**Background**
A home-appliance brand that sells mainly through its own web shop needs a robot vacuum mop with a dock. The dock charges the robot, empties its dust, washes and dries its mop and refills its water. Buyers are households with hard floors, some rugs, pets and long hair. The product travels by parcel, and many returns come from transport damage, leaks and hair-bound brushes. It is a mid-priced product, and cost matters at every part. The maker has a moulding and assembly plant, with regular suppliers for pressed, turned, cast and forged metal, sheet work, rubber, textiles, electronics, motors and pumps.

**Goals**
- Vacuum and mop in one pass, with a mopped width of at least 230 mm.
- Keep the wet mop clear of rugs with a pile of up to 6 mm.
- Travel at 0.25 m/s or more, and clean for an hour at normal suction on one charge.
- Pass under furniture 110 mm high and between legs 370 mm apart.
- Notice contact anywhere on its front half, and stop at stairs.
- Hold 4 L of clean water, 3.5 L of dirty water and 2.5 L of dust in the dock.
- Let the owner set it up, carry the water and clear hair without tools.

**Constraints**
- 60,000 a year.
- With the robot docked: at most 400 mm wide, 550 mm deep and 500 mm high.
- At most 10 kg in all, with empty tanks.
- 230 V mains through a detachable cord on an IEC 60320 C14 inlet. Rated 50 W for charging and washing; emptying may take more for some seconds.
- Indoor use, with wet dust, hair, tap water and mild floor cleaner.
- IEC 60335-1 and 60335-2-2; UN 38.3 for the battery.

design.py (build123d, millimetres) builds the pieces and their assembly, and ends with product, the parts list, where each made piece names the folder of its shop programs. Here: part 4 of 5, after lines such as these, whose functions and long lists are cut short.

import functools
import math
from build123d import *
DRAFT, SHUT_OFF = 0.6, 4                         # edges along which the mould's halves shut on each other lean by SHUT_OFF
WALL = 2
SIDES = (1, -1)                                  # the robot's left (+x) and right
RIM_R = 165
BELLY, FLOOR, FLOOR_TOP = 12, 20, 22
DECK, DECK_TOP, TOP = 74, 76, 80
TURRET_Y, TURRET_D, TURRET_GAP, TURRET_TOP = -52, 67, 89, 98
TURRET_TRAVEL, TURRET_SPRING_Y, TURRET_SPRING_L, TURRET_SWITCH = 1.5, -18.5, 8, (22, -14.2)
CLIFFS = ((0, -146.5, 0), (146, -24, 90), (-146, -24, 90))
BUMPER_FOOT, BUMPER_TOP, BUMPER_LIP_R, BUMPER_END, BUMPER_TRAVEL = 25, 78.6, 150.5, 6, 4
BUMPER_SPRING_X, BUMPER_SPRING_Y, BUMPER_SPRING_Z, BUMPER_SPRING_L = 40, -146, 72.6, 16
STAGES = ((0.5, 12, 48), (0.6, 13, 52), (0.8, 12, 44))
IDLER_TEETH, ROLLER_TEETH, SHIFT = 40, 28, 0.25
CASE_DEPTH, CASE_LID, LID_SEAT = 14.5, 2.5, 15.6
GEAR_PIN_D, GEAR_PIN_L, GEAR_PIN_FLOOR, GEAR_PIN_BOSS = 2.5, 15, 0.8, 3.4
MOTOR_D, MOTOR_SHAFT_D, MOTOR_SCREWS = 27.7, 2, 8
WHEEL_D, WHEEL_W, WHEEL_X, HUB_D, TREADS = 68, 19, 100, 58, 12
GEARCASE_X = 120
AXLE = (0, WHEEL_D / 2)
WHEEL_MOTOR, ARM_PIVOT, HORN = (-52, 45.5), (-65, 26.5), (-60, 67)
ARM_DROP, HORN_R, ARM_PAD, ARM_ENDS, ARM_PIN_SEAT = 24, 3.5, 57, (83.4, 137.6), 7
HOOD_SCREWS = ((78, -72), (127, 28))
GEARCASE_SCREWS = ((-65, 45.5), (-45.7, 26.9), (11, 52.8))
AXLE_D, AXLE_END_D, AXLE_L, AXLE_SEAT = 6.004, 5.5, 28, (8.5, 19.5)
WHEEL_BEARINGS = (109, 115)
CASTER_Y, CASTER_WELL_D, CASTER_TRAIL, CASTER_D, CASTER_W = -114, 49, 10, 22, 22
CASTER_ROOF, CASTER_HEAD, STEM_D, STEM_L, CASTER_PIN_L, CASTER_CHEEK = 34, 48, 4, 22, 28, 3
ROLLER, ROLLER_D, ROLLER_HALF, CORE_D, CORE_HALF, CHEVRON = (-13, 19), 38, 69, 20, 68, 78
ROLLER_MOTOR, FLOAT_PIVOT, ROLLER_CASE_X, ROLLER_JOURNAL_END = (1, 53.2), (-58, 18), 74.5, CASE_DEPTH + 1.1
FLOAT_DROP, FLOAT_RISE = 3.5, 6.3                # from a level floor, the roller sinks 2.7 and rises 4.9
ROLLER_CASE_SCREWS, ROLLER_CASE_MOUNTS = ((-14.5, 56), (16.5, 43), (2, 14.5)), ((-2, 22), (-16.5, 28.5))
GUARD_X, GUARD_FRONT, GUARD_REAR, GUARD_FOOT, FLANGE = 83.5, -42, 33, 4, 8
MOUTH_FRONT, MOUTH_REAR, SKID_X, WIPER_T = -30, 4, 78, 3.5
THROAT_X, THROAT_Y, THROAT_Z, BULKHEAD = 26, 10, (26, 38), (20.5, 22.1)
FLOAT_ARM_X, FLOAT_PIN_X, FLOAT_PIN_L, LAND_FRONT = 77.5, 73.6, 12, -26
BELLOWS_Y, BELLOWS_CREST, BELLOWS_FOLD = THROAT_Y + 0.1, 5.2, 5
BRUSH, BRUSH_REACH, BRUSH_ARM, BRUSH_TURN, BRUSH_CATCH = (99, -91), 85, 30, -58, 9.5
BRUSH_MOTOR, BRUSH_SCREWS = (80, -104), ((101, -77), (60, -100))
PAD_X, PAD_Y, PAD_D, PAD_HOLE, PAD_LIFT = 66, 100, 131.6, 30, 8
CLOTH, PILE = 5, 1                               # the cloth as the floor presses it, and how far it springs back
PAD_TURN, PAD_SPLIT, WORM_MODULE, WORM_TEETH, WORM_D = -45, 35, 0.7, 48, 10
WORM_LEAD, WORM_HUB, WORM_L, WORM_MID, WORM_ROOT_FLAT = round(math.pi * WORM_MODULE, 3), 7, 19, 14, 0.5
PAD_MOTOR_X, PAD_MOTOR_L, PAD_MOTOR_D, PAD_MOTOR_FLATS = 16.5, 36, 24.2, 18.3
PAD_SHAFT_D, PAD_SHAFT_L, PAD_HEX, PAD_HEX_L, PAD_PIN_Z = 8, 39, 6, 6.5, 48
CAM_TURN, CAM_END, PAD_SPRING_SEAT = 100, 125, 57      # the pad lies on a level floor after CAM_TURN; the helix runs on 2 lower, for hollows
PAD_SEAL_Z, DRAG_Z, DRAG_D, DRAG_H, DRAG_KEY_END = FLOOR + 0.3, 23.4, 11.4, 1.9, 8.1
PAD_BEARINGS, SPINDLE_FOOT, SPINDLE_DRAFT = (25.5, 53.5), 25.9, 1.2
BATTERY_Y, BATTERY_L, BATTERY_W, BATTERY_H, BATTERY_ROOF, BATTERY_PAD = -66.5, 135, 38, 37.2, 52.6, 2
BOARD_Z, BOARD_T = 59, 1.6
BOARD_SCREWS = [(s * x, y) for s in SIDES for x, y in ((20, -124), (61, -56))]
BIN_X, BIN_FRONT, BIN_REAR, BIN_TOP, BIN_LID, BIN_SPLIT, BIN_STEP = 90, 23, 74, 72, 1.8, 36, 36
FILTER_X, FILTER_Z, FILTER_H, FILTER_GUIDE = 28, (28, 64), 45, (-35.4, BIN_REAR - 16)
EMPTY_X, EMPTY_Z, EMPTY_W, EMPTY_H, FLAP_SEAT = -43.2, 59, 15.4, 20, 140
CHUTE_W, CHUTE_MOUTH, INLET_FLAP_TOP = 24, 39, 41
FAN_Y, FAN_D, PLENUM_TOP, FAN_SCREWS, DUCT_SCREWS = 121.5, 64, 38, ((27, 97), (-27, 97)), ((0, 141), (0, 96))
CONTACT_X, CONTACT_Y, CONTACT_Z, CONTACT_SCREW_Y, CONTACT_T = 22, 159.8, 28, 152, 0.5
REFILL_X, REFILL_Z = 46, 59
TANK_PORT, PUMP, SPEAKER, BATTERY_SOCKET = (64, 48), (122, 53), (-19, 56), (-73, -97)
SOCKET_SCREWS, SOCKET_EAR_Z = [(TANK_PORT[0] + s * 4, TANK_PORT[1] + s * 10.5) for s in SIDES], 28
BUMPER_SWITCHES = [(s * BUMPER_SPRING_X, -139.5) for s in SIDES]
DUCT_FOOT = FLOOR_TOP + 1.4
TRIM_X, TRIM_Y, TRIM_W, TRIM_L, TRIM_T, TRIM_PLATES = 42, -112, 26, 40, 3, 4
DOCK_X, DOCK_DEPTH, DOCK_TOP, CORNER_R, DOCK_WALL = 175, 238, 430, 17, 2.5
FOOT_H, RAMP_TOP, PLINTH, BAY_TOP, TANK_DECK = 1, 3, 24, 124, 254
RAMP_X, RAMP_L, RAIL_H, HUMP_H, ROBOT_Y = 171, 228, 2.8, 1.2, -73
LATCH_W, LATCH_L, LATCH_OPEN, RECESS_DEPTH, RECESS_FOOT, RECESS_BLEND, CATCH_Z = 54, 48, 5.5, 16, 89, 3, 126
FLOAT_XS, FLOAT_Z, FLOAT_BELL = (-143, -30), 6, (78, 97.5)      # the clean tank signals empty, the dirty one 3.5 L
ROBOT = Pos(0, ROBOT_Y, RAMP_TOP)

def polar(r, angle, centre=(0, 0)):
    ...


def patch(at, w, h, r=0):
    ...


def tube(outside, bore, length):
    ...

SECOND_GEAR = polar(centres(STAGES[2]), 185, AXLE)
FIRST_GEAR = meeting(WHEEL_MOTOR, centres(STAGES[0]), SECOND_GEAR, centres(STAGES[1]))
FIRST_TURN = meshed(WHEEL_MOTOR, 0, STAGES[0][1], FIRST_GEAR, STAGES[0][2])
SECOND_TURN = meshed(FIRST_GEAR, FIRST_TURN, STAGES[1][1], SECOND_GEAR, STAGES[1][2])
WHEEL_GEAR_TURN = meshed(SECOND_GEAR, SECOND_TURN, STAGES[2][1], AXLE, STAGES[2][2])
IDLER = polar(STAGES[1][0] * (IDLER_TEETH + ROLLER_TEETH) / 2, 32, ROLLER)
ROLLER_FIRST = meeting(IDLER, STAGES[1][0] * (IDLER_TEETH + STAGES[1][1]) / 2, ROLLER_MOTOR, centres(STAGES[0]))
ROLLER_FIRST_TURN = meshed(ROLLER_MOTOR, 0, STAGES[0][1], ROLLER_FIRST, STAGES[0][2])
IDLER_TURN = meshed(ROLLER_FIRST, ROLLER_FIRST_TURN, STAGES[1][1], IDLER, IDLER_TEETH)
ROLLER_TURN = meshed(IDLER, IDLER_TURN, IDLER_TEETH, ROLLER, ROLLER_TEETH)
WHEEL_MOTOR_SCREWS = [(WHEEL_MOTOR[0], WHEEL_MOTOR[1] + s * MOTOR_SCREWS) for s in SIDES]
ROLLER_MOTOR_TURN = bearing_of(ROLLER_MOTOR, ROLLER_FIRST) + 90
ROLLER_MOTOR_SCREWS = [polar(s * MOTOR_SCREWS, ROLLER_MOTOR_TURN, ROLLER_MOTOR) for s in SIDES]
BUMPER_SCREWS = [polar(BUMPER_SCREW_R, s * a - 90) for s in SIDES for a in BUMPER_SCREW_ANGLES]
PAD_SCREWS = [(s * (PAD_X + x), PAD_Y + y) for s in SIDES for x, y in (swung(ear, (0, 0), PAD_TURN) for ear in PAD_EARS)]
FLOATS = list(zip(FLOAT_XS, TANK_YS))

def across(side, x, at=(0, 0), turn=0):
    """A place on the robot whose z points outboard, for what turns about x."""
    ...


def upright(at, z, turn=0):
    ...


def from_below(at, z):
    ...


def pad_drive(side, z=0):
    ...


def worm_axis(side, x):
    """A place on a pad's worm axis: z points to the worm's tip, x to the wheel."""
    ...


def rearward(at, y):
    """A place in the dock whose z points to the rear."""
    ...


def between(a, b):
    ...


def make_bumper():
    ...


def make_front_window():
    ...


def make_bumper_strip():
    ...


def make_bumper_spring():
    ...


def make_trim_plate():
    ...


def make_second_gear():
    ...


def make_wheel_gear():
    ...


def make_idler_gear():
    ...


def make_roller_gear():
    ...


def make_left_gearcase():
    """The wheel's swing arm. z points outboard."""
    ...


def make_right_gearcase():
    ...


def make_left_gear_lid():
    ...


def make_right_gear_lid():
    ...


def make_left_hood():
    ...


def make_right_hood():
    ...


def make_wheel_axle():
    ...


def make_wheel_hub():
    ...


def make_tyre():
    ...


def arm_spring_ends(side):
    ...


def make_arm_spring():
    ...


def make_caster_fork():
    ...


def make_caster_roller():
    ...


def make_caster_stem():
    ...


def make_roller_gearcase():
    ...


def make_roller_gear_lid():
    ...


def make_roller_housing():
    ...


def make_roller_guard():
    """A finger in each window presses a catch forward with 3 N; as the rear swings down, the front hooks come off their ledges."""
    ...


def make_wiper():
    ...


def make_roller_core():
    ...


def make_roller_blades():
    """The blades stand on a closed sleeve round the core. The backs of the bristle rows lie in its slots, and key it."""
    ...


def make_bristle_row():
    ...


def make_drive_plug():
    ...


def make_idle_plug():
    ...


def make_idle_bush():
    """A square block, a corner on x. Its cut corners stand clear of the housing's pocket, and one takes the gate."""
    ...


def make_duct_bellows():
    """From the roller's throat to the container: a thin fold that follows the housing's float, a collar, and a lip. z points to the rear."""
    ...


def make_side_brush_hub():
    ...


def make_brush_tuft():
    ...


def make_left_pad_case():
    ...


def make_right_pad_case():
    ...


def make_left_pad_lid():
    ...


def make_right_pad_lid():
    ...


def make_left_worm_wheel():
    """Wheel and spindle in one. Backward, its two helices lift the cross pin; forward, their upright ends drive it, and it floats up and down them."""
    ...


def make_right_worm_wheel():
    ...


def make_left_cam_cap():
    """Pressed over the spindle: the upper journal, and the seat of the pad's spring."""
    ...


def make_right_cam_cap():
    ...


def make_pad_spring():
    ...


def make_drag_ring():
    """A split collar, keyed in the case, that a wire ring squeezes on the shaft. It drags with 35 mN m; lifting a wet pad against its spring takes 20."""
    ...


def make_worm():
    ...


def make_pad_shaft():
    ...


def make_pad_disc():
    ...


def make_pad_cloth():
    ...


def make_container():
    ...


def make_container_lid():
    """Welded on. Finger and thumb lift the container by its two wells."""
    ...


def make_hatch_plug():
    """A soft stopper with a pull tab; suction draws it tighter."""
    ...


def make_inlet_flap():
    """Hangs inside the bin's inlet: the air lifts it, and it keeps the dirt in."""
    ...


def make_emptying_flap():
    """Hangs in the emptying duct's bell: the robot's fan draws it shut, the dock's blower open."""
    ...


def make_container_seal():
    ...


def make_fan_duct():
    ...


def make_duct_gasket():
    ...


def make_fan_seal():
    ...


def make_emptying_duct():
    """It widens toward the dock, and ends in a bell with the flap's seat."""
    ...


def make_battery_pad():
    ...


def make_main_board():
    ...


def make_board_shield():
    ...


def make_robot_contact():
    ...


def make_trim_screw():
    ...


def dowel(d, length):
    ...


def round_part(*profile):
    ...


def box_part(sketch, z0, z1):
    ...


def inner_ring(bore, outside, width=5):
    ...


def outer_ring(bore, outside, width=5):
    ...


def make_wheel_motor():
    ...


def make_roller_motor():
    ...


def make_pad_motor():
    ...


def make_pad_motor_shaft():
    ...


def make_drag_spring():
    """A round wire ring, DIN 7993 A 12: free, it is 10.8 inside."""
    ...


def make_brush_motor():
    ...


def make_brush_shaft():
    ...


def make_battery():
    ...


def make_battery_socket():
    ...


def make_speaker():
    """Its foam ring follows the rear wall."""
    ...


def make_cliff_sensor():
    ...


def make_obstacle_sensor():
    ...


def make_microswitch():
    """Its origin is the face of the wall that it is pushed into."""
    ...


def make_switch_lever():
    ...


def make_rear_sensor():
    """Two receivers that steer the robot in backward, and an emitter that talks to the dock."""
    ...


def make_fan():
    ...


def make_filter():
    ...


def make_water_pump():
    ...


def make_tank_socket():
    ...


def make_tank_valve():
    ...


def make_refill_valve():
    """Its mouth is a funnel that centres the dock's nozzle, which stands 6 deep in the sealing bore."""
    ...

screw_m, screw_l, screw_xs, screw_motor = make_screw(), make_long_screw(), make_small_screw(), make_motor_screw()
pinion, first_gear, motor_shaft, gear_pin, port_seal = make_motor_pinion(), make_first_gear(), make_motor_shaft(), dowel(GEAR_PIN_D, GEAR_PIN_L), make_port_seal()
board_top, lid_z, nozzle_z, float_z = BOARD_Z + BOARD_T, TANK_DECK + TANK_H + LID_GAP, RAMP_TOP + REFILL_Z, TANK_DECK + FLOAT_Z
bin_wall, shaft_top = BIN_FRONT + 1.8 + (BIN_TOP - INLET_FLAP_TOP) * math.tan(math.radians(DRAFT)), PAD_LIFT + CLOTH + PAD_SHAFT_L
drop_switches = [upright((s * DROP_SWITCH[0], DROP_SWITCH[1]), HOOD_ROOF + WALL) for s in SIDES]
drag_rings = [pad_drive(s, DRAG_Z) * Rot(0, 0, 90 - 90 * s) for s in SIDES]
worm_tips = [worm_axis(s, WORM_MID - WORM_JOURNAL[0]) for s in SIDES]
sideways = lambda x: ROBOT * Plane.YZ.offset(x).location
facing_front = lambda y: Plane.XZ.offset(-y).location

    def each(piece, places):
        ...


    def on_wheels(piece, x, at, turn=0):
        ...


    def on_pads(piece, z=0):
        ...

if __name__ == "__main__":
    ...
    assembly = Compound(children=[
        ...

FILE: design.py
        ROBOT * make_bumper(),  # Bumper-1
        ROBOT * make_front_window(),  # Front window-1
        ROBOT * make_bumper_strip(),  # Bumper strip-1
        *each(screw_xs, [from_below(at, BUMPER_FOOT - WALL) for at in BUMPER_SCREWS]),  # Bumper screw
        *each(make_bumper_spring(), [ROBOT * rearward((s * BUMPER_SPRING_X, BUMPER_SPRING_Z), BUMPER_SPRING_Y) for s in SIDES]),  # Bumper spring
        *each(box_part(patch((0, 0), 12, 7), 0, 10), [upright(at, FLOOR_TOP) for at in BUMPER_SWITCHES]),  # Bumper switch
        *each(make_cliff_sensor(), [upright((x, y), 0, turn) for x, y, turn in CLIFFS]),  # Cliff sensor
        ROBOT * make_obstacle_sensor(),  # Obstacle sensor-1
        ROBOT * make_rear_sensor(),  # Rear sensor-1
        upright((0, BATTERY_Y), BATTERY_ROOF - BATTERY_H) * make_battery(),  # Battery-1
        *each(make_battery_pad(), [from_below((s * 30, BATTERY_Y), BATTERY_ROOF - BATTERY_H) for s in SIDES] + [across(s, BATTERY_L / 2, (BATTERY_Y, BATTERY_ROOF - BATTERY_H / 2)) for s in SIDES]),  # Battery pad
        upright(BATTERY_SOCKET, 0) * make_battery_socket(),  # Battery socket-1
        *each(make_trim_plate(), [upright((s * TRIM_X, TRIM_Y), FLOOR_TOP + k * TRIM_T) for s in SIDES for k in range(TRIM_PLATES)]),  # Trim plate
        *each(make_trim_screw(), [upright((s * TRIM_X, TRIM_Y), FLOOR_TOP + TRIM_PLATES * TRIM_T) for s in SIDES]),  # Trim screw
        upright((0, 0), BOARD_Z) * make_main_board(),  # Main board-1
        ROBOT * make_board_shield(),  # Board shield-1
        *each(screw_m, [upright(at, board_top + 1.4) for at in BOARD_SCREWS[0::2]]),  # Shield screw
        *each(screw_xs, [upright(at, board_top) for at in BOARD_SCREWS[1::2]]),  # Board screw
        ROBOT * make_speaker(),  # Speaker-1
        *each(make_robot_contact(), [upright((s * CONTACT_X, CONTACT_SCREW_Y), CONTACT_Z) for s in SIDES]),  # Charging contact
        *each(screw_xs, [upright((s * CONTACT_X, CONTACT_SCREW_Y), CONTACT_Z + CONTACT_T) for s in SIDES]),  # Contact screw

        upright((0, CASTER_Y), 0) * make_caster_fork(),  # Caster fork-1
        upright((0, CASTER_Y), CASTER_HEAD) * make_caster_stem(),  # Caster stem-1

        across(1, 0, (CASTER_Y + CASTER_TRAIL, CASTER_D / 2)) * make_caster_roller(),  # Caster roller-1
        across(1, -CASTER_PIN_L / 2, (CASTER_Y + CASTER_TRAIL, CASTER_D / 2)) * dowel(3, CASTER_PIN_L),  # Caster axle-1

        ROBOT * make_left_hood(),  # Left wheel hood-1
        ROBOT * make_right_hood(),  # Right wheel hood-1
        *each(screw_m, [from_below((s * x, y), FLOOR) for s in SIDES for x, y in HOOD_SCREWS]),  # Hood screw
        *each(make_microswitch(), drop_switches),  # Drop switch
        *each(make_switch_lever(), drop_switches),  # Drop switch lever
        sideways(GEARCASE_X) * make_left_gearcase(),  # Left gearcase-1
        sideways(-GEARCASE_X) * make_right_gearcase(),  # Right gearcase-1
        sideways(GEARCASE_X) * make_left_gear_lid(),  # Left gear lid-1
        sideways(-GEARCASE_X) * make_right_gear_lid(),  # Right gear lid-1
        *each(screw_xs, [across(s, GEARCASE_X + LID_SEAT, at) for s in SIDES for at in GEARCASE_SCREWS] + [across(1, ROLLER_CASE_X + LID_SEAT, at) for at in ROLLER_CASE_SCREWS]),  # Gear lid screw
        *each(dowel(4, 10), [across(s, x, ARM_PIVOT) for s in SIDES for x in (ARM_ENDS[0] + ARM_PIN_SEAT - 10, ARM_ENDS[1] - ARM_PIN_SEAT)]),  # Arm pin
        *each(make_arm_spring(), [ROBOT * between(*arm_spring_ends(s)) for s in SIDES]),  # Arm spring
        *on_wheels(make_wheel_motor(), GEARCASE_X, WHEEL_MOTOR, 90),  # Wheel motor
        *on_wheels(motor_shaft, GEARCASE_X, WHEEL_MOTOR),  # Wheel motor shaft
        *each(screw_motor, [across(s, GEARCASE_X + WALL, at) for s in SIDES for at in WHEEL_MOTOR_SCREWS] + [across(1, ROLLER_CASE_X + WALL, at) for at in ROLLER_MOTOR_SCREWS]),  # Motor screw
        *on_wheels(pinion, GEARCASE_X, WHEEL_MOTOR) + [across(1, ROLLER_CASE_X, ROLLER_MOTOR) * pinion],  # Motor pinion
        *each(gear_pin, [across(s, GEARCASE_X + GEAR_PIN_FLOOR, at) for s in SIDES for at in (FIRST_GEAR, SECOND_GEAR)] + [across(1, ROLLER_CASE_X + GEAR_PIN_FLOOR, at) for at in (ROLLER_FIRST, IDLER)]),  # Gear pin
        *on_wheels(first_gear, GEARCASE_X, FIRST_GEAR, FIRST_TURN) + [across(1, ROLLER_CASE_X, ROLLER_FIRST, ROLLER_FIRST_TURN) * first_gear],  # First gear
        *on_wheels(make_second_gear(), GEARCASE_X, SECOND_GEAR, SECOND_TURN),  # Second gear
        *on_wheels(make_wheel_gear(), GEARCASE_X, AXLE, WHEEL_GEAR_TURN),  # Wheel gear
        *on_wheels(make_wheel_axle(), WHEEL_BEARINGS[0] - AXLE_SEAT[0], AXLE),  # Wheel axle
        *each(outer_ring(6, 13), [across(s, x, AXLE) for s in SIDES for x in WHEEL_BEARINGS]),  # Wheel bearing outer ring
        *each(inner_ring(6, 13), [across(s, x, AXLE) for s in SIDES for x in WHEEL_BEARINGS]),  # Wheel bearing inner ring
        *on_wheels(tube(8, 6.1, 1), WHEEL_BEARINGS[1] - 1, AXLE),  # Wheel bearing spacer
        *on_wheels(make_wheel_hub(), WHEEL_X, AXLE),  # Wheel hub
        *on_wheels(make_tyre(), WHEEL_X, AXLE),  # Tyre

        ROBOT * make_roller_housing(),  # Roller housing-1
        *on_wheels(dowel(3, FLOAT_PIN_L), FLOAT_PIN_X, FLOAT_PIVOT),  # Float pin
        ROBOT * rearward((0, sum(THROAT_Z) / 2), BELLOWS_Y) * make_duct_bellows(),  # Duct bellows-1
        sideways(ROLLER_CASE_X) * make_roller_gearcase(),  # Roller gearcase-1
        sideways(ROLLER_CASE_X) * make_roller_gear_lid(),  # Roller gear lid-1
        *each(screw_xs, [across(1, ROLLER_CASE_X + WALL, at) for at in ROLLER_CASE_MOUNTS]),  # Roller gearcase screw
        across(1, ROLLER_CASE_X, ROLLER_MOTOR, ROLLER_MOTOR_TURN) * make_roller_motor(),  # Roller motor-1
        across(1, ROLLER_CASE_X, ROLLER_MOTOR) * motor_shaft,  # Roller motor shaft-1
        across(1, ROLLER_CASE_X, IDLER, IDLER_TURN) * make_idler_gear(),  # Idler gear-1
        across(1, ROLLER_CASE_X + 1, ROLLER) * tube(12, 10.02, 5),  # Roller gear bush-1
        across(1, ROLLER_CASE_X, ROLLER, ROLLER_TURN) * make_roller_gear(),  # Roller gear-1
        across(1, 0, ROLLER, 270 - CHEVRON / 2) * make_roller_core(),  # Roller core-1
        across(1, 0, ROLLER, 270 - CHEVRON / 2) * make_roller_blades(),  # Roller blades-1
        *each(make_bristle_row(), [across(1, 0, ROLLER, 330 - CHEVRON / 2 + a) for a in (0, 120, 240)]),  # Bristle row
        across(1, CORE_HALF, ROLLER, ROLLER_TURN) * make_drive_plug(),  # Drive plug-1
        across(-1, CORE_HALF, ROLLER) * make_idle_plug(),  # Idle plug-1
        across(-1, ROLLER_HALF + 0.5, ROLLER, 45) * make_idle_bush(),  # Idle bush-1
        ROBOT * make_roller_guard(),  # Roller guard-1
        upright((0, MOUTH_REAR + 0.5), GUARD_FOOT - WIPER_T) * make_wiper(),  # Wiper-1

        ROBOT * make_brush_motor(),  # Side brush motor-1
        upright(BRUSH, 0, BRUSH_TURN) * make_brush_shaft(),  # Side brush shaft-1
        *each(screw_m, [upright(at, 32) for at in BRUSH_SCREWS]),  # Side brush screw
        upright(BRUSH, 0, BRUSH_TURN) * make_side_brush_hub(),  # Side brush hub-1
        *each(make_brush_tuft(), [upright(BRUSH, 0, BRUSH_TURN + a) for a in (0, 120, 240)]),  # Side brush tuft

        pad_drive(1) * make_left_pad_case(),  # Left pad case-1
        pad_drive(-1) * make_right_pad_case(),  # Right pad case-1
        pad_drive(1) * make_left_pad_lid(),  # Left pad lid-1
        pad_drive(-1) * make_right_pad_lid(),  # Right pad lid-1
        *each(screw_l, [upright(at, PAD_SPLIT + WALL) for at in PAD_SCREWS]),  # Pad drive screw
        *each(make_pad_motor(), [worm_axis(s, PAD_MOTOR_X) for s in SIDES]),  # Pad motor
        *each(make_pad_motor_shaft(), [worm_axis(s, PAD_MOTOR_X) for s in SIDES]),  # Pad motor shaft
        *each(make_worm(), [worm_axis(s, WORM_MID) for s in SIDES]),  # Worm
        *each(outer_ring(3, 7, 3), worm_tips),  # Worm bearing outer ring
        *each(inner_ring(3, 7, 3), worm_tips),  # Worm bearing inner ring
        pad_drive(1) * make_left_worm_wheel(),  # Left worm wheel-1
        pad_drive(-1) * make_right_worm_wheel(),  # Right worm wheel-1
        pad_drive(1) * make_left_cam_cap(),  # Left cam cap-1
        pad_drive(-1) * make_right_cam_cap(),  # Right cam cap-1
        *each(outer_ring(12, 21), [pad_drive(s, z) for s in SIDES for z in PAD_BEARINGS]),  # Pad bearing outer ring
        *each(inner_ring(12, 21), [pad_drive(s, z) for s in SIDES for z in PAD_BEARINGS]),  # Pad bearing inner ring
        *on_pads(round_part((3.9, 1.2), (5, 0), (7, 0), (7, 3), (6, 3), (6, 1), (5.2, 1), (4.6, 2.4), (3.9, 2.4)), PAD_SEAL_Z),  # Pad seal
        *each(make_drag_ring(), drag_rings),  # Drag ring
        *each(make_drag_spring(), drag_rings),  # Drag spring
        *on_pads(make_pad_spring(), shaft_top),  # Pad spring
        *on_pads(make_pad_shaft(), PAD_LIFT + CLOTH),  # Pad shaft
        *each(dowel(2, 12), [pad_drive(s, PAD_PIN_Z) * Rot(0, 90, 0) * Pos(0, 0, -6) for s in SIDES]),  # Cam pin
        *on_pads(make_pad_disc()),  # Pad disc
        *on_pads(dowel(5, 3), PAD_LIFT + CLOTH - 3),  # Pad magnet
        *on_pads(make_pad_cloth(), PAD_LIFT - PILE),  # Pad cloth

        ROBOT * make_container(),  # Container-1
        ROBOT * make_container_lid(),  # Container lid-1
        ROBOT * make_hatch_plug(),  # Hatch plug-1
        upright((0.9, BIN_REAR - 7.35), FLOOR_TOP + WALL) * make_filter(),  # Filter-1
        upright((0.9, BIN_REAR - 12.85), FLOOR_TOP + WALL) * box_part(patch((0, 0), 67, 0.8), 0, FILTER_H),  # Mesh screen-1
        ROBOT * rearward((0, INLET_FLAP_TOP), bin_wall) * Rot(DRAFT, 0, 0) * make_inlet_flap(),  # Inlet flap-1
        ROBOT * rearward((EMPTY_X, EMPTY_Z), FLAP_SEAT) * make_emptying_flap(),  # Emptying flap-1
        upright(TANK_PORT, BIN_STEP) * make_tank_valve(),  # Container valve-1
        upright(TANK_PORT, FLOOR_TOP) * make_tank_socket(),  # Container socket-1
        *each(screw_xs, [upright(at, SOCKET_EAR_Z + 1.5) for at in SOCKET_SCREWS]),  # Socket screw
        upright(PUMP, FLOOR_TOP) * make_water_pump(),  # Water pump-1
        ROBOT * rearward((REFILL_X, REFILL_Z), 157.2) * make_refill_valve(),  # Refill valve-1
        upright((0, 0), DUCT_FOOT - 2) * make_duct_gasket(),  # Duct gasket-1
        ROBOT * make_fan_duct(),  # Fan duct-1
        *each(screw_m, [from_below(at, FLOOR) for at in DUCT_SCREWS]),  # Duct screw
        ROBOT * facing_front(BIN_REAR + 2.3) * make_container_seal(),  # Container seal-1
        ROBOT * make_emptying_duct(),  # Emptying duct-1
        upright((0, FAN_Y), PLENUM_TOP) * make_fan_seal(),  # Fan seal-1
        ROBOT * make_fan(),  # Suction fan-1
        *each(screw_m, [upright(at, PLENUM_TOP + 10) for at in FAN_SCREWS]),  # Fan screw
    ])

    # ------------------------------------------------------------ pieces
    BLACK, GLOSS, TEAL, GEAR = "#232325 plastic", "#141416 plastic", "#3fc1c9 plastic", "#f0ede4 plastic"
    MADE = {
        ("ABS", BLACK): ["Dock base", "Ramp", "Wash tray", "Front panel", "Clean tank", "Dirty tank", "Tank lid", "Grip cup", "Latch", "Chassis", "Upper shell", "Bottom cover",
                         "Bumper", "Bumper strip", "Left wheel hood", "Right wheel hood", "Wheel hub", "Roller housing", "Pad disc", "Fan duct", "Emptying duct",
                         "Turret cage", "Seam gutter", "Drying duct", "Stem float"],
        ("ABS V0", BLACK): ["Front shell", "Rear shell", "Blower cup", "Electrics cover"],
        ("ABS", GLOSS): ["Top panel", "Container cover"],
        ("ABS", "#707074 plastic"): ["Turret cap"],
        ("PC", "#17302f plastic"): ["Roller guard"],
        ("PC", "#3a3a3e plastic"): ["Front window"],
        ("PC", TEAL): ["Light strip"],
        ("PC", "clear"): ["Container", "Container lid"],
        ("PP", "#e6e6e6 plastic"): ["Board shield"],
        ("PA6-GF30", BLACK): ["Left gearcase", "Right gearcase", "Left gear lid", "Right gear lid", "Roller gearcase", "Roller gear lid", "Roller core",
                              "Left pad case", "Right pad case", "Left pad lid", "Right pad lid"],
        ("PA6", BLACK): ["Caster roller", "Side brush hub", "Drive plug", "Idle plug"],
        ("PA6", GEAR): ["Second gear", "Idler gear"],
        ("acetal (POM)", GEAR): ["First gear", "Wheel gear", "Roller gear", "Left worm wheel", "Right worm wheel", "Left cam cap", "Right cam cap", "Drag ring"],
        ("acetal (POM)", BLACK): ["Caster fork", "Idle bush"],
        ("TPE", "black rubber"): ["Tyre", "Button pad", "Hatch plug"],
        ("silicone", TEAL): ["Roller blades"],
        ("silicone", "grey rubber"): ["Port seal"],
        ("rubber EPDM", "black rubber"): ["Duct bellows", "Dust nozzle", "Wiper", "Emptying flap", "Inlet flap"],
        ("foam", "black foam"): ["Panel gasket", "Lid gasket", "Blower seal", "Container seal", "Duct gasket", "Fan seal", "Battery pad"],
        ("fabric", "#3fc1c9 fabric"): ["Pad cloth"],
        ("alloy steel 42CrMo4", "steel"): ["Motor pinion"],
        ("brass C360", "brass"): ["Worm"],
        ("mild steel S235", "zinc steel"): ["Trim plate"],
        ("cold-heading steel C10C", "nickel"): ["Caster stem"],
        ("stainless steel 430", "stainless steel"): ["Pad shaft", "Wheel axle"],
        ("brass C260", "nickel"): ["Charging contact"],
        ("phosphor bronze", "nickel"): ["Dock contact"],
        ("spring steel", "steel"): ["Arm spring", "Bumper spring", "Turret spring", "Pad spring"],
        ("FR4", "green circuit board"): ["Main board", "Dock board"],
    }
    pieces = {name: {"folder": name.lower().replace(" ", "_"), "material": material, "finish": finish} for (material, finish), names in MADE.items() for name in names}
    pieces["Dock contact"]["flexible"] = True
    STANDARD = {
        "TAPPING 2.9x9.5": ["Tower screw", "Base screw", "Blower screw", "Supply screw", "Dock board screw", "Pump screw", "Drying duct screw", "Electrics cover screw", "Float screw", "Lidar screw",
                            "Shield screw", "Hood screw", "Side brush screw", "Duct screw", "Fan screw"],
        "TAPPING 2.9x13": ["Shell screw", "Pad drive screw", "Drying fan screw"], "TAPPING 2.9x19": ["Trim screw"],
        "TAPPING 2.2x6.5": ["Board screw", "Dock contact screw", "Bumper screw", "Contact screw", "Gear lid screw", "Roller gearcase screw", "Socket screw", "Bottom cover screw"],
        "ISO7045 M2.5x5": ["Motor screw"],      # with a thread-locking patch
        "ISO2338 2.5x15": ["Gear pin"], "ISO2338 4x10": ["Arm pin"], "ISO2338 3x12": ["Float pin"], "ISO2338 3x28": ["Caster axle"],
        "ISO2338 2x12": ["Cam pin"], "MAGNET 10x2": ["Panel magnet", "Shell magnet"], "MAGNET 5x3": ["Pad magnet"], "FOOT 12x1": ["Foot"],
        "BEARING 686-2RS": ["Wheel bearing outer ring", "Wheel bearing inner ring"], "BEARING 6801": ["Pad bearing outer ring", "Pad bearing inner ring"],
        "BEARING 683": ["Worm bearing outer ring", "Worm bearing inner ring"],
    }
    pieces |= {name: {"bought": size} for size, names in STANDARD.items() for name in names}
    for name in ("Float screw", "Caster axle"):
        pieces[name] |= {"material": "stainless steel 304", "finish": "stainless steel"}

    def unit(name, material, finish, grams, **more):
        return {"bought": name, "material": material, "finish": finish, "grams": grams, **more}

    face_threads = [{"male": False, "d": 2.5, "pitch": 0.45, "from": [s * MOTOR_SCREWS, 0, 0], "to": [s * MOTOR_SCREWS, 0, -3.6]} for s in SIDES]
    wheel_motor = "brushed DC motor 365, 12 V, 5500 rpm, 8 mN m, with knurled shaft, Hall encoder and suppression capacitors"
    roller_motor = "brushed DC motor 385, 12 V, 9500 rpm, 8 mN m, with knurled shaft and suppression capacitors"
    pad_motor = "brushed DC motor 290, 12 V, 8500 rpm, 7 mN m, with knurled shaft, Hall encoder and suppression capacitors"
    brush_motor = "flat spur gear motor 12 V, 40:1, 180 rpm, 0.04 N m, with suppression capacitors"
    lidar = "360 degree laser scanner (lidar) 5 V 1.5 W, with belt motor and index encoder"
    microswitch, reed = "subminiature lever microswitch 30 V 0.1 A, push-in", "potted reed switch 24 V 0.1 A"
    pieces |= {
        "Wheel motor": unit(wheel_motor, "steel", "zinc steel", 66, threads=face_threads), "Wheel motor shaft": unit(wheel_motor, "steel", "steel", 0.45),
        "Roller motor": unit(roller_motor, "steel", "zinc steel", 75, threads=face_threads), "Roller motor shaft": unit(roller_motor, "steel", "steel", 0.45),
        "Pad motor": unit(pad_motor, "steel", "zinc steel", 50), "Pad motor shaft": unit(pad_motor, "steel", "steel", 0.6),
        "Side brush motor": unit(brush_motor, "ABS", BLACK, 56), "Side brush shaft": unit(brush_motor, "acetal (POM)", GEAR, 1),
        "Lidar base": unit(lidar, "ABS", BLACK, 95), "Lidar head": unit(lidar, "ABS", TEAL, 45),
        "Battery": unit("lithium-ion pack 4S2P 18650, 14.4 V 5.2 Ah, with protection and thermistor", "PVC sleeve", "#1f6fd0 plastic", 395),
        "Battery socket": unit("snap-in panel connector, 7 poles, 3 A each, with its plug", "PA6", "white", 2),
        "Wheel bearing spacer": unit("shim ring 6 x 8 x 1", "steel", "steel", 0.2),
        "Drag spring": unit("round wire snap ring DIN 7993 A 12", "spring steel", "steel", 0.2, flexible=True),
        "Hose connector": unit("straight barbed hose connector 4 mm", "PP", "white", 0.2),
        "Suction fan": unit("brushless centrifugal fan 14.4 V 55 W, 15 kPa, with driver", "PBT-GF30", "#dcdcdc plastic", 125),
        "Water pump": unit("peristaltic pump 5 V 1 W, two outlets", "ABS", BLACK, 28),
        "Speaker": unit("speaker 20 mm, 8 ohm, 1 W, with self-adhesive foam ring", "steel", "black steel", 4),
        "Cliff sensor": unit("infrared cliff sensor 3.3 V, snap-in", "PC", "#55585c plastic", 3),
        "Obstacle sensor": unit("infrared obstacle and homing sensor 3.3 V", "PC", GLOSS, 9),
        "Rear sensor": unit("infrared docking sensor 3.3 V, two receivers and an emitter", "PC", GLOSS, 2),
        "Bumper switch": unit("reflective optical switch 3.3 V", "PC", BLACK, 1),
        "Drop switch": unit(microswitch, "PBT-GF30", BLACK, 0.7), "Drop switch lever": unit(microswitch, "stainless steel 301", "stainless steel", 0.1, flexible=True),
        "Turret switch": unit(microswitch, "PBT-GF30", BLACK, 0.7), "Turret switch lever": unit(microswitch, "stainless steel 301", "stainless steel", 0.1, flexible=True),
        "Filter": unit("HEPA filter cassette 67 x 45 x 10", "pleated paper", "white", 9), "Mesh screen": unit("mesh screen 67 x 45", "PA6", "#c8c8c8 plastic", 2),
        "Container valve": unit("push-open tank valve 8 mm", "ABS", "#dcdcdc plastic", 1), "Clean tank valve": unit("check valve 8 mm, opens at 5 kPa of suction", "ABS", "#dcdcdc plastic", 1),
        "Container socket": unit("tank valve socket with opening pin, O-ring and two hose barbs", "ABS", "#dcdcdc plastic", 2), "Refill valve": unit("check valve with lip seal and 2.4 mm barb", "ABS", BLACK, 1),
        "Pad seal": unit("shaft seal 8 x 14 x 3", "rubber NBR", "black rubber", 0.6), "Roller gear bush": unit("sintered bush 10 x 12 x 5", "sintered bronze", "bronze", 1.2),
        "Bristle row": unit("nylon bristle strip", "PA6", GLOSS, 1.5, flexible=True), "Side brush tuft": unit("nylon bristle tuft", "PA6", GLOSS, 0.4, flexible=True),
        "Dust bag": unit("dust bag 2.5 L with collar and pull tab", "nonwoven", "white", 45), "Strainer": unit("foot strainer 22 x 5, 1 mm slots", "ABS", BLACK, 0.7),
        "Motor filter": unit("motor protection filter pad 80 x 70 x 5", "foam", "black foam", 1), "Bag switch": unit("reflective optical switch 3.3 V", "PC", BLACK, 1),
        "Tray sensor": unit("capacitive water level sensor 3.3 V, self-adhesive", "ABS", BLACK, 2), "Relief valve": unit("vacuum relief valve, opens at 7 kPa", "ABS", BLACK, 0.4),
        "Emptying blower": unit("vacuum blower motor 230 V 650 W with thermal fuse", "steel", "zinc steel", 950),
        "Power supply": unit("open frame power supply 230 V to 20 V, 2.5 A, 50 W", "circuit board", "green circuit board", 95),
        "Clean water pump": unit("diaphragm water pump 12 V 4 W", "steel", "zinc steel", 70), "Air pump": unit("diaphragm air pump 12 V 5 W", "steel", "zinc steel", 70),
        "Water valve": unit("three-way solenoid valve 12 V 2 W", "stainless steel 430", "stainless steel", 35), "Drying fan": unit("fan 50 x 15, 12 V 2 W", "PBT-GF30", BLACK, 22),
        "Docking beacon": unit("infrared beacon and receiver 5 V 0.2 W, snap-in", "PC", GLOSS, 3),
        "Mains inlet": unit("IEC appliance inlet C14, 10 A, with fuse, snap-in, 3 mm panel", "PA6", BLACK, 17),      # fuse T 5 A; the cord has an angled plug
        "Refill nozzle": unit("bulkhead nozzle with 4 mm barb", "ABS", BLACK, 1), "Wash jet": unit("bulkhead elbow with 4 mm barb", "ABS", BLACK, 1),
        "Drain elbow": unit("bulkhead elbow with 4 mm barb", "ABS", BLACK, 1), "Float magnet": unit("ferrite ring magnet 12 x 6.5 x 3", "ferrite", "black steel", 1.2),
        "Water pickup": unit("pipe elbow 8 mm", "ABS", BLACK, 1.5), "Float": unit("ring float 22 x 11 with magnet", "PP", "white", 3),
        "Clean level switch": unit(reed, "ABS", BLACK, 1), "Dirty level switch": unit(reed, "ABS", BLACK, 1),
        "Float washer": unit("large washer M3, stainless", "stainless steel 304", "stainless steel", 0.35),
    }

    # ------------------------------------------------------------ bodies, joints and drives
    X, Y, Z, BACK_X, BACK_Y, DOWN = [1, 0, 0], [0, 1, 0], [0, 0, 1], [-1, 0, 0], [0, -1, 0], [0, 0, -1]
    HANDS = (("left", "Left", 1, 1), ("right", "Right", -1, 2))      # name, piece name, side, copy

    def n(name, *numbers):
        return [f"{name}-{k}" for k in numbers or (1,)]

    def upto(name, count):
        return n(name, *range(1, count + 1))

    def ones(*names):
        return [f"{name}-1" for name in names]

    def of_side(name, k, count):
        return n(name, *range(count * (k - 1) + 1, count * k + 1))

    def at(x, y, z):
        """A point of the robot, in the product."""
        return [x, y + ROBOT_Y, z + RAMP_TOP]

    def hinge(name, on, point, axis, **more):
        return {"name": name, "type": "hinge", "on": on, "moves": name, "at": point, "axis": axis, **more}

    def slide(name, on, point, axis, travel, **more):
        return {"name": name, "type": "slide", "on": on, "moves": name, "at": point, "axis": axis, "range": [0, travel], **more}

    def gears(follows, drive, ratio, a, b):
        return {"follows": follows, "drive": drive, "ratio": ratio, "between": [a, b]}

    OUT = {"robot.slide": 420}
    bodies = {
        "dock": [],
        "robot": ones("Chassis", "Upper shell", "Bottom cover", "Top panel", "Button pad", "Lidar base", "Obstacle sensor", "Rear sensor", "Battery", "Main board", "Board shield",
                      "Speaker", "Left wheel hood", "Right wheel hood", "Side brush motor", "Left pad case", "Right pad case", "Left pad lid", "Right pad lid", "Container socket",
                      "Water pump", "Refill valve", "Duct gasket", "Fan duct", "Container seal", "Emptying duct", "Fan seal", "Suction fan", "Battery socket",
                      "Emptying flap", "Turret spring", "Turret switch", "Turret switch lever", "Bottom cover screw")
        + [copy for name, count in (("Shell screw", 8), ("Battery pad", 4), ("Lidar screw", 3), ("Bumper spring", 2), ("Bumper switch", 2), ("Cliff sensor", 3), ("Shield screw", 2), ("Board screw", 2),
                                    ("Charging contact", 2), ("Contact screw", 2), ("Hood screw", 4), ("Drop switch", 2), ("Arm spring", 2), ("Side brush screw", 2), ("Pad drive screw", 6),
                                    ("Pad motor", 2), ("Pad bearing outer ring", 4), ("Pad seal", 2), ("Duct screw", 2), ("Fan screw", 2), ("Trim plate", 2 * TRIM_PLATES), ("Trim screw", 2),
                                    ("Drop switch lever", 2), ("Socket screw", 2), ("Worm bearing outer ring", 2), ("Drag ring", 2), ("Drag spring", 2)) for copy in upto(name, count)],
        "bumper": ones("Bumper", "Front window", "Bumper strip") + upto("Bumper screw", 6),
        "lidar": ones("Lidar head"), "turret": ones("Turret cage", "Turret cap"),
        "caster": ones("Caster fork", "Caster stem", "Caster axle"), "caster roller": ones("Caster roller"),
        "side brush": ones("Side brush shaft", "Side brush hub") + upto("Side brush tuft", 3),
        "roller float": ones("Roller housing", "Roller gearcase", "Roller gear lid", "Roller motor", "Roller gear bush", "Idle bush", "Roller guard", "Wiper", "Duct bellows")
        + upto("Float pin", 2) + upto("Roller gearcase screw", 2) + n("Gear lid screw", 7, 8, 9) + n("Motor screw", 5, 6) + n("Gear pin", 5, 6),
        "roller": ones("Roller gear", "Roller core", "Roller blades", "Drive plug", "Idle plug") + upto("Bristle row", 3),
        "roller idler": ones("Idler gear"), "roller first gear": n("First gear", 3), "roller rotor": ["Roller motor shaft-1", "Motor pinion-3"],
        "container cover": ones("Container cover"),
        "container": ones("Container", "Container lid", "Hatch plug", "Filter", "Mesh screen", "Inlet flap", "Container valve"),
        "front panel": ones("Front panel", "Panel gasket") + upto("Panel magnet", 4),
        "clean tank": ones("Clean tank", "Clean tank valve", "Light strip", "Float washer", "Float screw"),
        "dirty tank": ["Dirty tank-1", "Float washer-2", "Float screw-2"],
        "clean float": ones("Float"), "dirty float": ones("Stem float", "Float magnet"),
    }
    joints = [
        # The robot isn't joined to the dock: it stands between the ramp's rails, and drives free on the floor
        {"name": "robot", "type": "turn-slide", "on": "dock", "moves": "robot", "at": at(0, 0, 0), "axis": BACK_Y, "about": Z,
         "range": {"slide": [0, 500], "turn": [-180, 180]}, "after": OUT, "lifts_off": True, "comes_out": True},
        slide("bumper", "robot", at(0, -RIM_R, DECK), Y, BUMPER_TRAVEL),      # it also skews on its two pins, so that a glancing knock trips one switch
        hinge("lidar", "robot", at(0, TURRET_Y, DECK), Z),
        slide("turret", "robot", at(0, TURRET_Y, DECK_TOP), Y, TURRET_TRAVEL),
        hinge("caster", "robot", at(0, CASTER_Y, CASTER_ROOF), Z),
        hinge("caster roller", "caster", at(0, CASTER_Y + CASTER_TRAIL, CASTER_D / 2), X),
        hinge("side brush", "robot", at(*BRUSH, FLOOR_TOP), Z, after=OUT),
        hinge("roller float", "robot", at(0, *FLOAT_PIVOT), X, range=[-FLOAT_DROP, FLOAT_RISE], lifted=True, after=OUT, holds_by="load"),      # its weight keeps the guard's skids on the floor
        hinge("roller", "roller float", at(0, *ROLLER), X),
        hinge("roller idler", "roller float", at(ROLLER_CASE_X + 10, *IDLER), X),
        hinge("roller first gear", "roller float", at(ROLLER_CASE_X + 8, *ROLLER_FIRST), X),
        hinge("roller rotor", "roller float", at(ROLLER_CASE_X, *ROLLER_MOTOR), X),
        slide("container cover", "robot", at(0, 40, TOP), Z, 70, comes_out=True, lifts_off=True, holds_by="hand", after=OUT),
        slide("container", "robot", at(0, 48, BIN_TOP), Z, 62, comes_out=True, holds_by="hand", after=OUT | {"container cover": 70}),
        slide("front panel", "dock", [0, 0, (BAY_TOP + TANK_DECK) / 2], BACK_Y, 50, loose=True),
    ]
    stops = [{"joint": "bumper", "at": a, "between": ["Bumper-1", "Upper shell-1"]} for a in (0, BUMPER_TRAVEL)]
    stops += [{"joint": "turret", "at": a, "between": ["Turret cage-1", "Upper shell-1"]} for a in (0, TURRET_TRAVEL)]
    stops += [{"joint": "roller float", "at": -FLOAT_DROP, "between": ["Roller housing-1", "Bottom cover-1"]}, {"joint": "roller float", "at": FLOAT_RISE, "between": ["Roller guard-1", "Chassis-1"]}]
    couples = [gears("roller idler", "roller", -ROLLER_TEETH / IDLER_TEETH, "Idler gear-1", "Roller gear-1"),
               gears("roller first gear", "roller idler", -IDLER_TEETH / STAGES[1][1], "First gear-3", "Idler gear-1"),
               gears("roller rotor", "roller first gear", -STAGES[0][2] / STAGES[0][1], "Motor pinion-3", "First gear-3")]
    drives = [{"joint": "roller", "by": ["Roller motor-1", "Roller motor shaft-1"], "rated": 0.055, "peak": 0.3, "speed": 5600},
              {"joint": "side brush", "by": ["Side brush motor-1", "Side brush shaft-1"], "rated": 0.04, "peak": 0.12, "speed": 1080},
              {"joint": "lidar", "by": ["Lidar base-1", "Lidar head-1"], "rated": 0.005, "peak": 0.015, "speed": 1800}]
    springs = [{"copy": f"Bumper spring-{k}", "from": ["bumper", at(s * BUMPER_SPRING_X, BUMPER_SPRING_Y, BUMPER_SPRING_Z)],
                "to": ["robot", at(s * BUMPER_SPRING_X, BUMPER_SPRING_Y + BUMPER_SPRING_L, BUMPER_SPRING_Z)]} for _, _, s, k in HANDS]
    springs.append({"copy": "Turret spring-1", "from": ["turret", at(0, TURRET_SPRING_Y, BUMPER_SPRING_Z)], "to": ["robot", at(0, TURRET_SPRING_Y + TURRET_SPRING_L, BUMPER_SPRING_Z)]})
    joins, limbs = [], []

    def join(how, host, *copies):
        joins.extend([copy, host, how] for copy in copies)

    for hand, Hand, s, k in HANDS:
        arm, wheel, second, first, rotor = (f"{hand} {part}" for part in ("arm", "wheel", "second gear", "first gear", "wheel rotor"))
        spin, lift, worm = f"{hand} pad", f"{hand} pad lift", f"{hand} worm"
        case, hood, spindle, cap = ones(f"{Hand} gearcase", f"{Hand} wheel hood", f"{Hand} worm wheel", f"{Hand} cam cap")
        bodies |= {
            arm: [case, f"{Hand} gear lid-1", f"Wheel motor-{k}"] + of_side("Arm pin", k, 2) + of_side("Gear lid screw", k, 3) + of_side("Motor screw", k, 2) + of_side("Gear pin", k, 2) + of_side("Wheel bearing outer ring", k, 2),
            wheel: [f"{name}-{k}" for name in ("Wheel axle", "Wheel gear", "Wheel hub", "Tyre", "Wheel bearing spacer")] + of_side("Wheel bearing inner ring", k, 2),
            second: n("Second gear", k), first: n("First gear", k), rotor: n("Wheel motor shaft", k) + n("Motor pinion", k),
            spin: [spindle, cap, f"Pad spring-{k}"] + of_side("Pad bearing inner ring", k, 2),
            lift: [f"{name}-{k}" for name in ("Pad shaft", "Cam pin", "Pad disc", "Pad magnet", "Pad cloth")],
            worm: n("Pad motor shaft", k) + n("Worm", k) + n("Worm bearing inner ring", k),
        }
        worm_place = worm_axis(s, PAD_MOTOR_X)
        joints += [
            hinge(arm, "robot", at(s * 110, *ARM_PIVOT), BACK_X, range=[0, ARM_DROP], lifted=True, after=OUT, holds_by="load"),      # 14 N of weight keep it up against the spring's 9 N
            hinge(wheel, arm, at(s * 114.5, *AXLE), X), hinge(second, arm, at(s * 128, *SECOND_GEAR), X),
            hinge(first, arm, at(s * 128, *FIRST_GEAR), X), hinge(rotor, arm, at(s * GEARCASE_X, *WHEEL_MOTOR), X),
            hinge(spin, "robot", at(s * PAD_X, PAD_Y, PAD_SPLIT), [0, 0, s]),
            {"name": lift, "type": "screw", "on": spin, "moves": lift, "at": at(s * PAD_X, PAD_Y, PAD_PIN_Z), "axis": DOWN, "pitch": s * PAD_LIFT * 360 / CAM_TURN,
             "range": sorted([0, s * CAM_END]), "after": OUT, "lifted": True, "holds_by": [f"Drag ring-{k}", f"Pad shaft-{k}"]},      # the ring's drag turns the helix when the motor reverses
            hinge(worm, "robot", list(worm_place.position), list(Plane(worm_place).z_dir)),
        ]
        stops += [{"joint": arm, "at": a, "between": [case, hood]} for a in (0, ARM_DROP)]
        couples += [gears(second, wheel, -STAGES[2][2] / STAGES[2][1], f"Second gear-{k}", f"Wheel gear-{k}"),
                    gears(first, second, -STAGES[1][2] / STAGES[1][1], f"First gear-{k}", f"Second gear-{k}"),
                    gears(rotor, first, -STAGES[0][2] / STAGES[0][1], f"Motor pinion-{k}", f"First gear-{k}"),
                    gears(worm, spin, -WORM_TEETH, f"Worm-{k}", spindle)]
        drives += [{"joint": wheel, "by": n("Wheel motor", k) + n("Wheel motor shaft", k), "rated": 0.35, "peak": 1.2, "speed": 510},
                   {"joint": spin, "by": n("Pad motor", k) + n("Pad motor shaft", k), "rated": 0.17, "peak": 0.6, "speed": 1020}]      # the greased worm passes half of the motor's work
        springs.append({"copy": f"Arm spring-{k}", "from": [arm, at(*arm_spring_ends(s)[0])], "to": ["robot", at(*arm_spring_ends(s)[1])]})
        springs.append({"copy": f"Pad spring-{k}", "from": [lift, at(s * PAD_X, PAD_Y, shaft_top)], "to": [spin, at(s * PAD_X, PAD_Y, PAD_SPRING_SEAT)]})
        join("press", case, *of_side("Arm pin", k, 2), *of_side("Gear pin", k, 2), *of_side("Wheel bearing outer ring", k, 2))
        join("press", f"Wheel axle-{k}", f"Wheel gear-{k}", f"Wheel hub-{k}", *of_side("Wheel bearing inner ring", k, 2))
        join("press", f"Wheel hub-{k}", f"Tyre-{k}")
        join("press", f"Wheel motor shaft-{k}", f"Motor pinion-{k}")
        join("press", hood, f"Drop switch-{k}")
        join("press", f"Pad motor shaft-{k}", f"Worm-{k}")
        join("press", f"Worm-{k}", f"Worm bearing inner ring-{k}")
        join("clamp", f"Drag ring-{k}", f"Drag spring-{k}")
        join("press", spindle, cap, f"Pad bearing inner ring-{2 * k - 1}")
        join("press", cap, f"Pad bearing inner ring-{2 * k}")
        join("press", f"{Hand} pad case-1", f"Pad seal-{k}", f"Pad bearing outer ring-{2 * k - 1}")
        join("press", f"{Hand} pad lid-1", f"Pad bearing outer ring-{2 * k}")
        join("press", f"Pad shaft-{k}", f"Cam pin-{k}")
        join("glue", f"Pad disc-{k}", f"Pad magnet-{k}", f"Pad cloth-{k}")      # the cloth clings to bonded hook tape, and peels off for washing
        join("magnet", f"Pad shaft-{k}", f"Pad magnet-{k}")

    for k, (tank, (x, y)) in enumerate(zip(("clean", "dirty"), FLOATS), 1):
        latches = of_side("Latch", k, 2)
        bodies[f"{tank} lid"] = n("Tank lid", k) + n("Grip cup", k) + n("Lid gasket", k) + latches + (ones("Relief valve") if tank == "dirty" else [])
        limbs += [{"name": f"{tank} latch {j}", "of": copy, "box": [[-7, -28, -LATCH_L - 1], [1, 28, -4]], "at": [s * (DOCK_X - 1.3), y, lid_z - 4], "axis": [0, -s, 0], "range": [0, LATCH_OPEN]}
                  for j, copy, s in zip((1, 2), latches, SIDES)]
        joints += [slide(f"{tank} tank", "dock", [0, y, TANK_DECK], Z, FLOAT_Z + 10, comes_out=True),
                   slide(f"{tank} lid", f"{tank} tank", [0, y, lid_z], Z, 55, comes_out=True, holds_by="hand", after={f"{tank} latch {j}": LATCH_OPEN for j in (1, 2)}),
                   slide(f"{tank} float", f"{tank} tank", [x, y, float_z], Z, 9, holds_by="load")]
        join("weld", f"Tank lid-{k}", f"Grip cup-{k}", *latches)
        join("glue", f"Tank lid-{k}", f"Lid gasket-{k}")

    join("glue", "Dock base-1", "Tray sensor-1", *upto("Foot", 4))
    join("rests", "Dock base-1", "Ramp-1", "Wash tray-1")      # the ramp lies on the floor, hooked over two pegs of the base
    join("press", "Port seal-4", "Water pickup-1")             # plugged in by hand; it keeps the tray home
    join("glue", "Strainer-1", "Wash tray-1", "Water pickup-1")
    join("glue", "Front panel-1", "Panel gasket-1", *upto("Panel magnet", 4))
    join("glue", "Front shell-1", *ones("Blower seal", "Clean level switch", "Refill nozzle", "Wash jet", "Seam gutter", "Bag switch"), *upto("Drain elbow", 2), *upto("Shell magnet", 4))
    join("press", "Front shell-1", *n("Port seal", 1, 4), "Dust bag-1", "Dust nozzle-1", "Motor filter-1")
    join("snap", "Front shell-1", "Docking beacon-1")
    join("snap", "Rear shell-1", "Mains inlet-1")
    join("glue", "Rear shell-1", "Dirty level switch-1")
    join("press", "Rear shell-1", *n("Port seal", 2, 3))
    joins += [[f"Hose connector-{k}", f"Port seal-{k}", "press"] for k in range(1, 5)]
    join("glue", "Clean tank-1", "Light strip-1", "Clean tank valve-1")
    join("glue", "Stem float-1", "Float magnet-1")
    join("glue", "Grip cup-2", "Relief valve-1")
    join("glue", "Upper shell-1", "Top panel-1")      # on double-sided tape
    join("press", "Upper shell-1", "Turret switch-1")
    join("glue", "Turret cage-1", "Turret cap-1")
    join("glue", "Bumper-1", "Front window-1")
    join("snap", "Chassis-1", "Battery socket-1", *upto("Cliff sensor", 3))
    join("glue", "Chassis-1", "Refill valve-1", "Rear sensor-1")
    join("glue", "Chassis-1", *ones("Obstacle sensor", "Speaker", "Water pump"), *upto("Bumper switch", 2))      # on foam tape
    join("glue", "Battery-1", *upto("Battery pad", 4))
    join("press", "Caster fork-1", "Caster stem-1", "Caster axle-1")
    join("press", "Roller housing-1", *upto("Float pin", 2))
    join("glue", "Roller housing-1", "Duct bellows-1")      # its front flange; its collar stays in the bulkhead's notch, between two flanges, and the fold follows the float
    join("snap", "Roller housing-1", "Roller guard-1")
    join("glue", "Roller guard-1", "Wiper-1")
    join("press", "Roller gearcase-1", "Roller gear bush-1", *n("Gear pin", 5, 6))
    join("press", "Roller motor shaft-1", "Motor pinion-3")
    join("overmould", "Roller core-1", "Roller blades-1")
    join("glue", "Roller core-1", *upto("Bristle row", 3))
    join("weld", "Roller core-1", "Drive plug-1", "Idle plug-1")
    join("snap", "Side brush shaft-1", "Side brush hub-1")
    join("glue", "Side brush hub-1", *upto("Side brush tuft", 3))
    join("weld", "Container-1", "Container lid-1")
    join("press", "Container lid-1", "Hatch plug-1")
    join("glue", "Container-1", "Container valve-1")
    join("glue", "Container-1", "Inlet flap-1")      # each flap along its upper edge
    join("glue", "Emptying duct-1", "Emptying flap-1")
    join("glue", "Fan duct-1", "Duct gasket-1", "Container seal-1", "Emptying duct-1", "Fan seal-1")

    # ------------------------------------------------------------ order of assembly
    def put(way, travel, *copies):
        return {"put": [c for item in copies for c in ([item] if isinstance(item, str) else item)], **({"from": way, "travel": travel} if way else {})}

    def first(*copies):
        return put(None, 0, *copies)

    def group(name, *steps):
        return {"group": name, "steps": list(steps)}

    def wheel_module(hand, Hand, s, k):
        out, inward, ring = [s, 0, 0], [-s, 0, 0], lambda j: n("Wheel bearing outer ring", j) + n("Wheel bearing inner ring", j)
        return [group(f"{hand} wheel motor", first(f"Wheel motor-{k}", f"Wheel motor shaft-{k}"), put(out, 15, f"Motor pinion-{k}")),
                group(f"{hand} wheel", first(f"Wheel hub-{k}"), put(out, 25, f"Tyre-{k}")),
                group(f"{hand} arm", first(f"{Hand} gearcase-1"), put(inward, 12, f"Arm pin-{2 * k - 1}"), put(out, 12, f"Arm pin-{2 * k}"), put(inward, 35, ring(2 * k - 1)),
                      put(out, 25, f"Wheel bearing spacer-{k}"), put(out, 25, ring(2 * k)),      # the spacer carries the axle's press from inner ring to inner ring
                      put(out, 40, f"Wheel axle-{k}"), put(inward, 50, f"@{hand} wheel motor"), put(out, 25, of_side("Motor screw", k, 2)), put(out, 25, of_side("Gear pin", k, 2)),
                      put(out, 25, f"Wheel gear-{k}"), put(out, 25, f"First gear-{k}"), put(out, 25, f"Second gear-{k}"), put(out, 10, f"{Hand} gear lid-1"),
                      put(out, 12, of_side("Gear lid screw", k, 3)), put(inward, 45, f"@{hand} wheel")),
                group(f"{hand} hood", first(f"{Hand} wheel hood-1"), put(Z, 20, f"Drop switch-{k}", f"Drop switch lever-{k}")),
                put(Z, 80, f"@{hand} arm"), put(Z, 60, f"@{hand} hood"), put(DOWN, 25, of_side("Hood screw", k, 2)), put(Z, 15, f"Arm spring-{k}")]

    def pad_module(hand, Hand, s, k):
        ring, to_tip, pin = lambda j: n("Pad bearing outer ring", j) + n("Pad bearing inner ring", j), list(Plane(worm_axis(s, 0)).z_dir), list(Plane(pad_drive(s)).x_dir)
        return [group(f"{hand} worm", first(f"Worm-{k}"), put(to_tip, 6, f"Worm bearing outer ring-{k}", f"Worm bearing inner ring-{k}")),      # the worm stands on its hub under the press
                group(f"{hand} pad motor", first(f"Pad motor-{k}", f"Pad motor shaft-{k}"), put(to_tip, 20, f"@{hand} worm")),
                group(f"{hand} drag ring", first(f"Drag ring-{k}"), put(Z, 5, f"Drag spring-{k}")),
                group(f"{hand} pad shaft", first(f"Pad shaft-{k}"), put(pin, 15, f"Cam pin-{k}")),
                put(Z, 20, f"{Hand} pad case-1"), put(Z, 20, f"Pad seal-{k}"), put(Z, 20, f"@{hand} drag ring"), put(Z, 20, ring(2 * k - 1)), put(Z, 20, f"{Hand} worm wheel-1"),
                put(Z, 50, f"@{hand} pad shaft"), put(Z, 10, f"Pad spring-{k}"), put(Z, 25, f"{Hand} cam cap-1"), put(Z, 10, ring(2 * k)), put(Z, 25, f"@{hand} pad motor"), put(Z, 30, f"{Hand} pad lid-1"), put(Z, 20, of_side("Pad drive screw", k, 3))]

    def pad_steps(k):
        return [group(f"pad {k}", first(f"Pad disc-{k}"), put(Z, 15, f"Pad magnet-{k}"), put(DOWN, 10, f"Pad cloth-{k}")), put(DOWN, 20, f"@pad {k}")]

    def tank_steps(k, tank, in_tank, in_lid):
        return [group(f"{tank} lid", first(f"Tank lid-{k}"), put(DOWN, 30, f"Grip cup-{k}"), *in_lid, put(DOWN, 20, f"Lid gasket-{k}"), put(DOWN, 25, of_side("Latch", k, 2))),
                group(f"{tank} tank", first(f"{tank.title()} tank-1"), *in_tank, put(Z, 150, f"Float washer-{k}"), put(Z, 150, f"Float screw-{k}"),
                      put(Z, 55, f"@{tank} lid")), put(Z, 100, f"@{tank} tank")]

    robot_steps = [
        first("Chassis-1"), put(Z, 20, upto("Cliff sensor", 3), "Battery socket-1"), put(Z, 20, upto("Bumper switch", 2), ones("Water pump", "Container socket", "Obstacle sensor")), put(Z, 15, upto("Socket screw", 2)),
        *(put(Z, 20, n("Trim plate", k, k + TRIM_PLATES)) for k in range(1, TRIM_PLATES + 1)), put(Z, 25, upto("Trim screw", 2)),
        put(Z, 20, upto("Charging contact", 2)), put(Z, 15, upto("Contact screw", 2)), put(BACK_Y, 15, "Refill valve-1", "Speaker-1", "Rear sensor-1"),
        group("caster", first("Caster fork-1"), put(DOWN, 25, "Caster roller-1"), put(X, 40, "Caster axle-1")), put(DOWN, 35, "@caster"), put(Z, 30, "Caster stem-1"),
        put(Z, 35, "Side brush motor-1", "Side brush shaft-1"), put(Z, 30, upto("Side brush screw", 2)),
        *wheel_module(*HANDS[0]), *wheel_module(*HANDS[1]),
        group("roller motor", first("Roller motor-1", "Roller motor shaft-1"), put(X, 15, "Motor pinion-3")),
        group("roller drive", first("Roller gearcase-1"), put(X, 20, "Roller gear bush-1", n("Gear pin", 5, 6)), put(BACK_X, 20, "@roller motor"), put(X, 20, n("Motor screw", 5, 6))),
        group("roller housing", first("Roller housing-1"), put(X, 15, "Float pin-1"), put(BACK_X, 15, "Float pin-2"), put(X, 50, "@roller drive"), put(X, 25, upto("Roller gearcase screw", 2)),
              put(X, 25, "Roller gear-1"), put(X, 20, "First gear-3"), put(X, 15, "Idler gear-1"), put(X, 10, "Roller gear lid-1"), put(X, 12, n("Gear lid screw", 7, 8, 9))),
        put(DOWN, 75, "@roller housing"), put(Z, 30, "Duct bellows-1"),
        *pad_module(*HANDS[0]), *pad_module(*HANDS[1]),
        group("ducts", first("Fan duct-1"), put(Y, 20, "Emptying duct-1"), put(Y, 25, "Emptying flap-1"), put(BACK_Y, 10, "Container seal-1"), put(DOWN, 10, "Duct gasket-1"), put(Z, 15, "Fan seal-1")),
        put(Z, 60, "@ducts"), put(DOWN, 15, upto("Duct screw", 2)), put(Z, 45, "Suction fan-1"), put(Z, 30, upto("Fan screw", 2)),
        put(Z, 20, "Main board-1"), put(Z, 15, n("Board screw", 1, 2)), put(Z, 20, "Board shield-1"), put(Z, 25, upto("Shield screw", 2)),
        put(Z, 30, "Lidar base-1", "Lidar head-1"), put(Z, 35, upto("Lidar screw", 3)),
        put(Z, 80, "Upper shell-1"), put(DOWN, 20, n("Shell screw", 5, 6, 7, 8)), put(Z, 15, upto("Bumper spring", 2), "Turret spring-1"),
        put(Z, 20, "Turret switch-1", "Turret switch lever-1"), put(Z, 35, "Turret cage-1"),
        group("bumper", first("Bumper-1"), put(BACK_Y, 15, "Front window-1")), put(Z, 60, "@bumper"), put(DOWN, 25, "Bumper strip-1"), put(DOWN, 20, upto("Bumper screw", 6)),
        put(Z, 20, "Button pad-1"), put(Z, 30, "Top panel-1"), put(Z, 15, "Turret cap-1"),
        group("battery", first("Battery-1"), put(DOWN, 5, n("Battery pad", 1, 2)), put(X, 5, "Battery pad-3"), put(BACK_X, 5, "Battery pad-4")),
        put(DOWN, 45, "@battery"), put(DOWN, 20, "Bottom cover-1"), put(DOWN, 25, n("Shell screw", 1, 2, 3, 4), "Bottom cover screw-1"),
        group("roller", first("Roller core-1"), {"put": ["Roller blades-1"], "in_place": "poured"},      # they are pressed onto the core in their mould
              *(put([0, *polar(1, 330 + 120 * j)], 20, f"Bristle row-{j + 1}") for j in range(3)), put(X, 15, "Drive plug-1"), put(BACK_X, 15, "Idle plug-1"), put(BACK_X, 12, "Idle bush-1")),
        {"put": ["@roller"], "path": [[-3.8, 0, 0], [0, 0, -45]]},
        group("guard", first("Roller guard-1"), put(DOWN, 10, "Wiper-1")), put(DOWN, 25, "@guard"),
        group("side brush", first("Side brush hub-1"), put(DOWN, 10, upto("Side brush tuft", 3))), put(DOWN, 20, "@side brush"),
        *pad_steps(1), *pad_steps(2),
        group("container", first("Container-1"), put(DOWN, 25, "Container valve-1"), put(Z, 50, "Inlet flap-1"), put(Z, 35, "Container lid-1"),
              put(Z, 55, "Filter-1"), put(Z, 55, "Mesh screen-1"), put(Z, 10, "Hatch plug-1")),
        put(Z, 62, "@container"), put(Z, 15, "Container cover-1"),
    ]
    order = [
        first("Front shell-1"), put(BACK_Y, 10, upto("Shell magnet", 4)), put(BACK_Y, 30, ones("Dust nozzle", "Refill nozzle", "Wash jet", "Docking beacon"), upto("Drain elbow", 2), "Port seal-4", upto("Dock contact", 2)),
        put(BACK_Y, 20, upto("Dock contact screw", 2)), put(Z, 15, "Port seal-1", "Clean level switch-1"), put(DOWN, 12, "Hose connector-1"), put(Y, 12, "Hose connector-4"),
        put(Y, 15, "Seam gutter-1", "Bag switch-1"), put(Y, 30, "Drying duct-1"), put(Y, 20, "Drying duct screw-1"),
        put(Y, 20, "Blower seal-1"), put(Y, 20, "Emptying blower-1"), put(Y, 100, "Blower cup-1"), put(Y, 20, upto("Blower screw", 3)),
        put(Y, 30, ones("Clean water pump", "Air pump", "Water valve", "Drying fan")), put(Y, 20, upto("Pump screw", 6), upto("Drying fan screw", 2)),
        put(Y, 20, "Power supply-1", "Dock board-1"), put(Y, 20, upto("Supply screw", 4), upto("Dock board screw", 4)), put(Y, 45, "Electrics cover-1"), put(Y, 40, upto("Electrics cover screw", 2)),
        group("rear shell", first("Rear shell-1"), put(Y, 35, "Mains inlet-1"), put(Z, 15, n("Port seal", 2, 3), "Dirty level switch-1"), put(DOWN, 12, n("Hose connector", 2, 3))),
        put(Y, 125, "@rear shell"), put(Y, 120, upto("Tower screw", 4)),
        group("base", first("Dock base-1"), put(DOWN, 5, upto("Foot", 4)), put(DOWN, 20, "Tray sensor-1"), put(Z, 10, "Ramp-1")), put(DOWN, 40, "@base"), put(DOWN, 35, upto("Base screw", 4)),
        group("tray", first("Wash tray-1"), put(Z, 10, "Strainer-1"), put(Z, 12, "Water pickup-1")), {"put": ["@tray"], "path": [[0, -8, 0], [0, 0, 5], [0, -150, 0]]},
        put(BACK_Y, 120, "Motor filter-1"), put(BACK_Y, 120, "Dust bag-1"),
        group("front panel", first("Front panel-1"), put(Y, 50, "Panel gasket-1", upto("Panel magnet", 4))), put(BACK_Y, 50, "@front panel"),
        *tank_steps(1, "clean", [put(Z, 160, "Clean tank valve-1"), put(BACK_Y, 5, "Light strip-1"), put(Z, 170, "Float-1")], []),
        group("stem float", first("Stem float-1"), put(DOWN, 5, "Float magnet-1")), *tank_steps(2, "dirty", [put(Z, 170, "@stem float")], [put(DOWN, 8, "Relief valve-1")]),
        group("robot", *robot_steps), put(BACK_Y, 420, "@robot"),
    ]
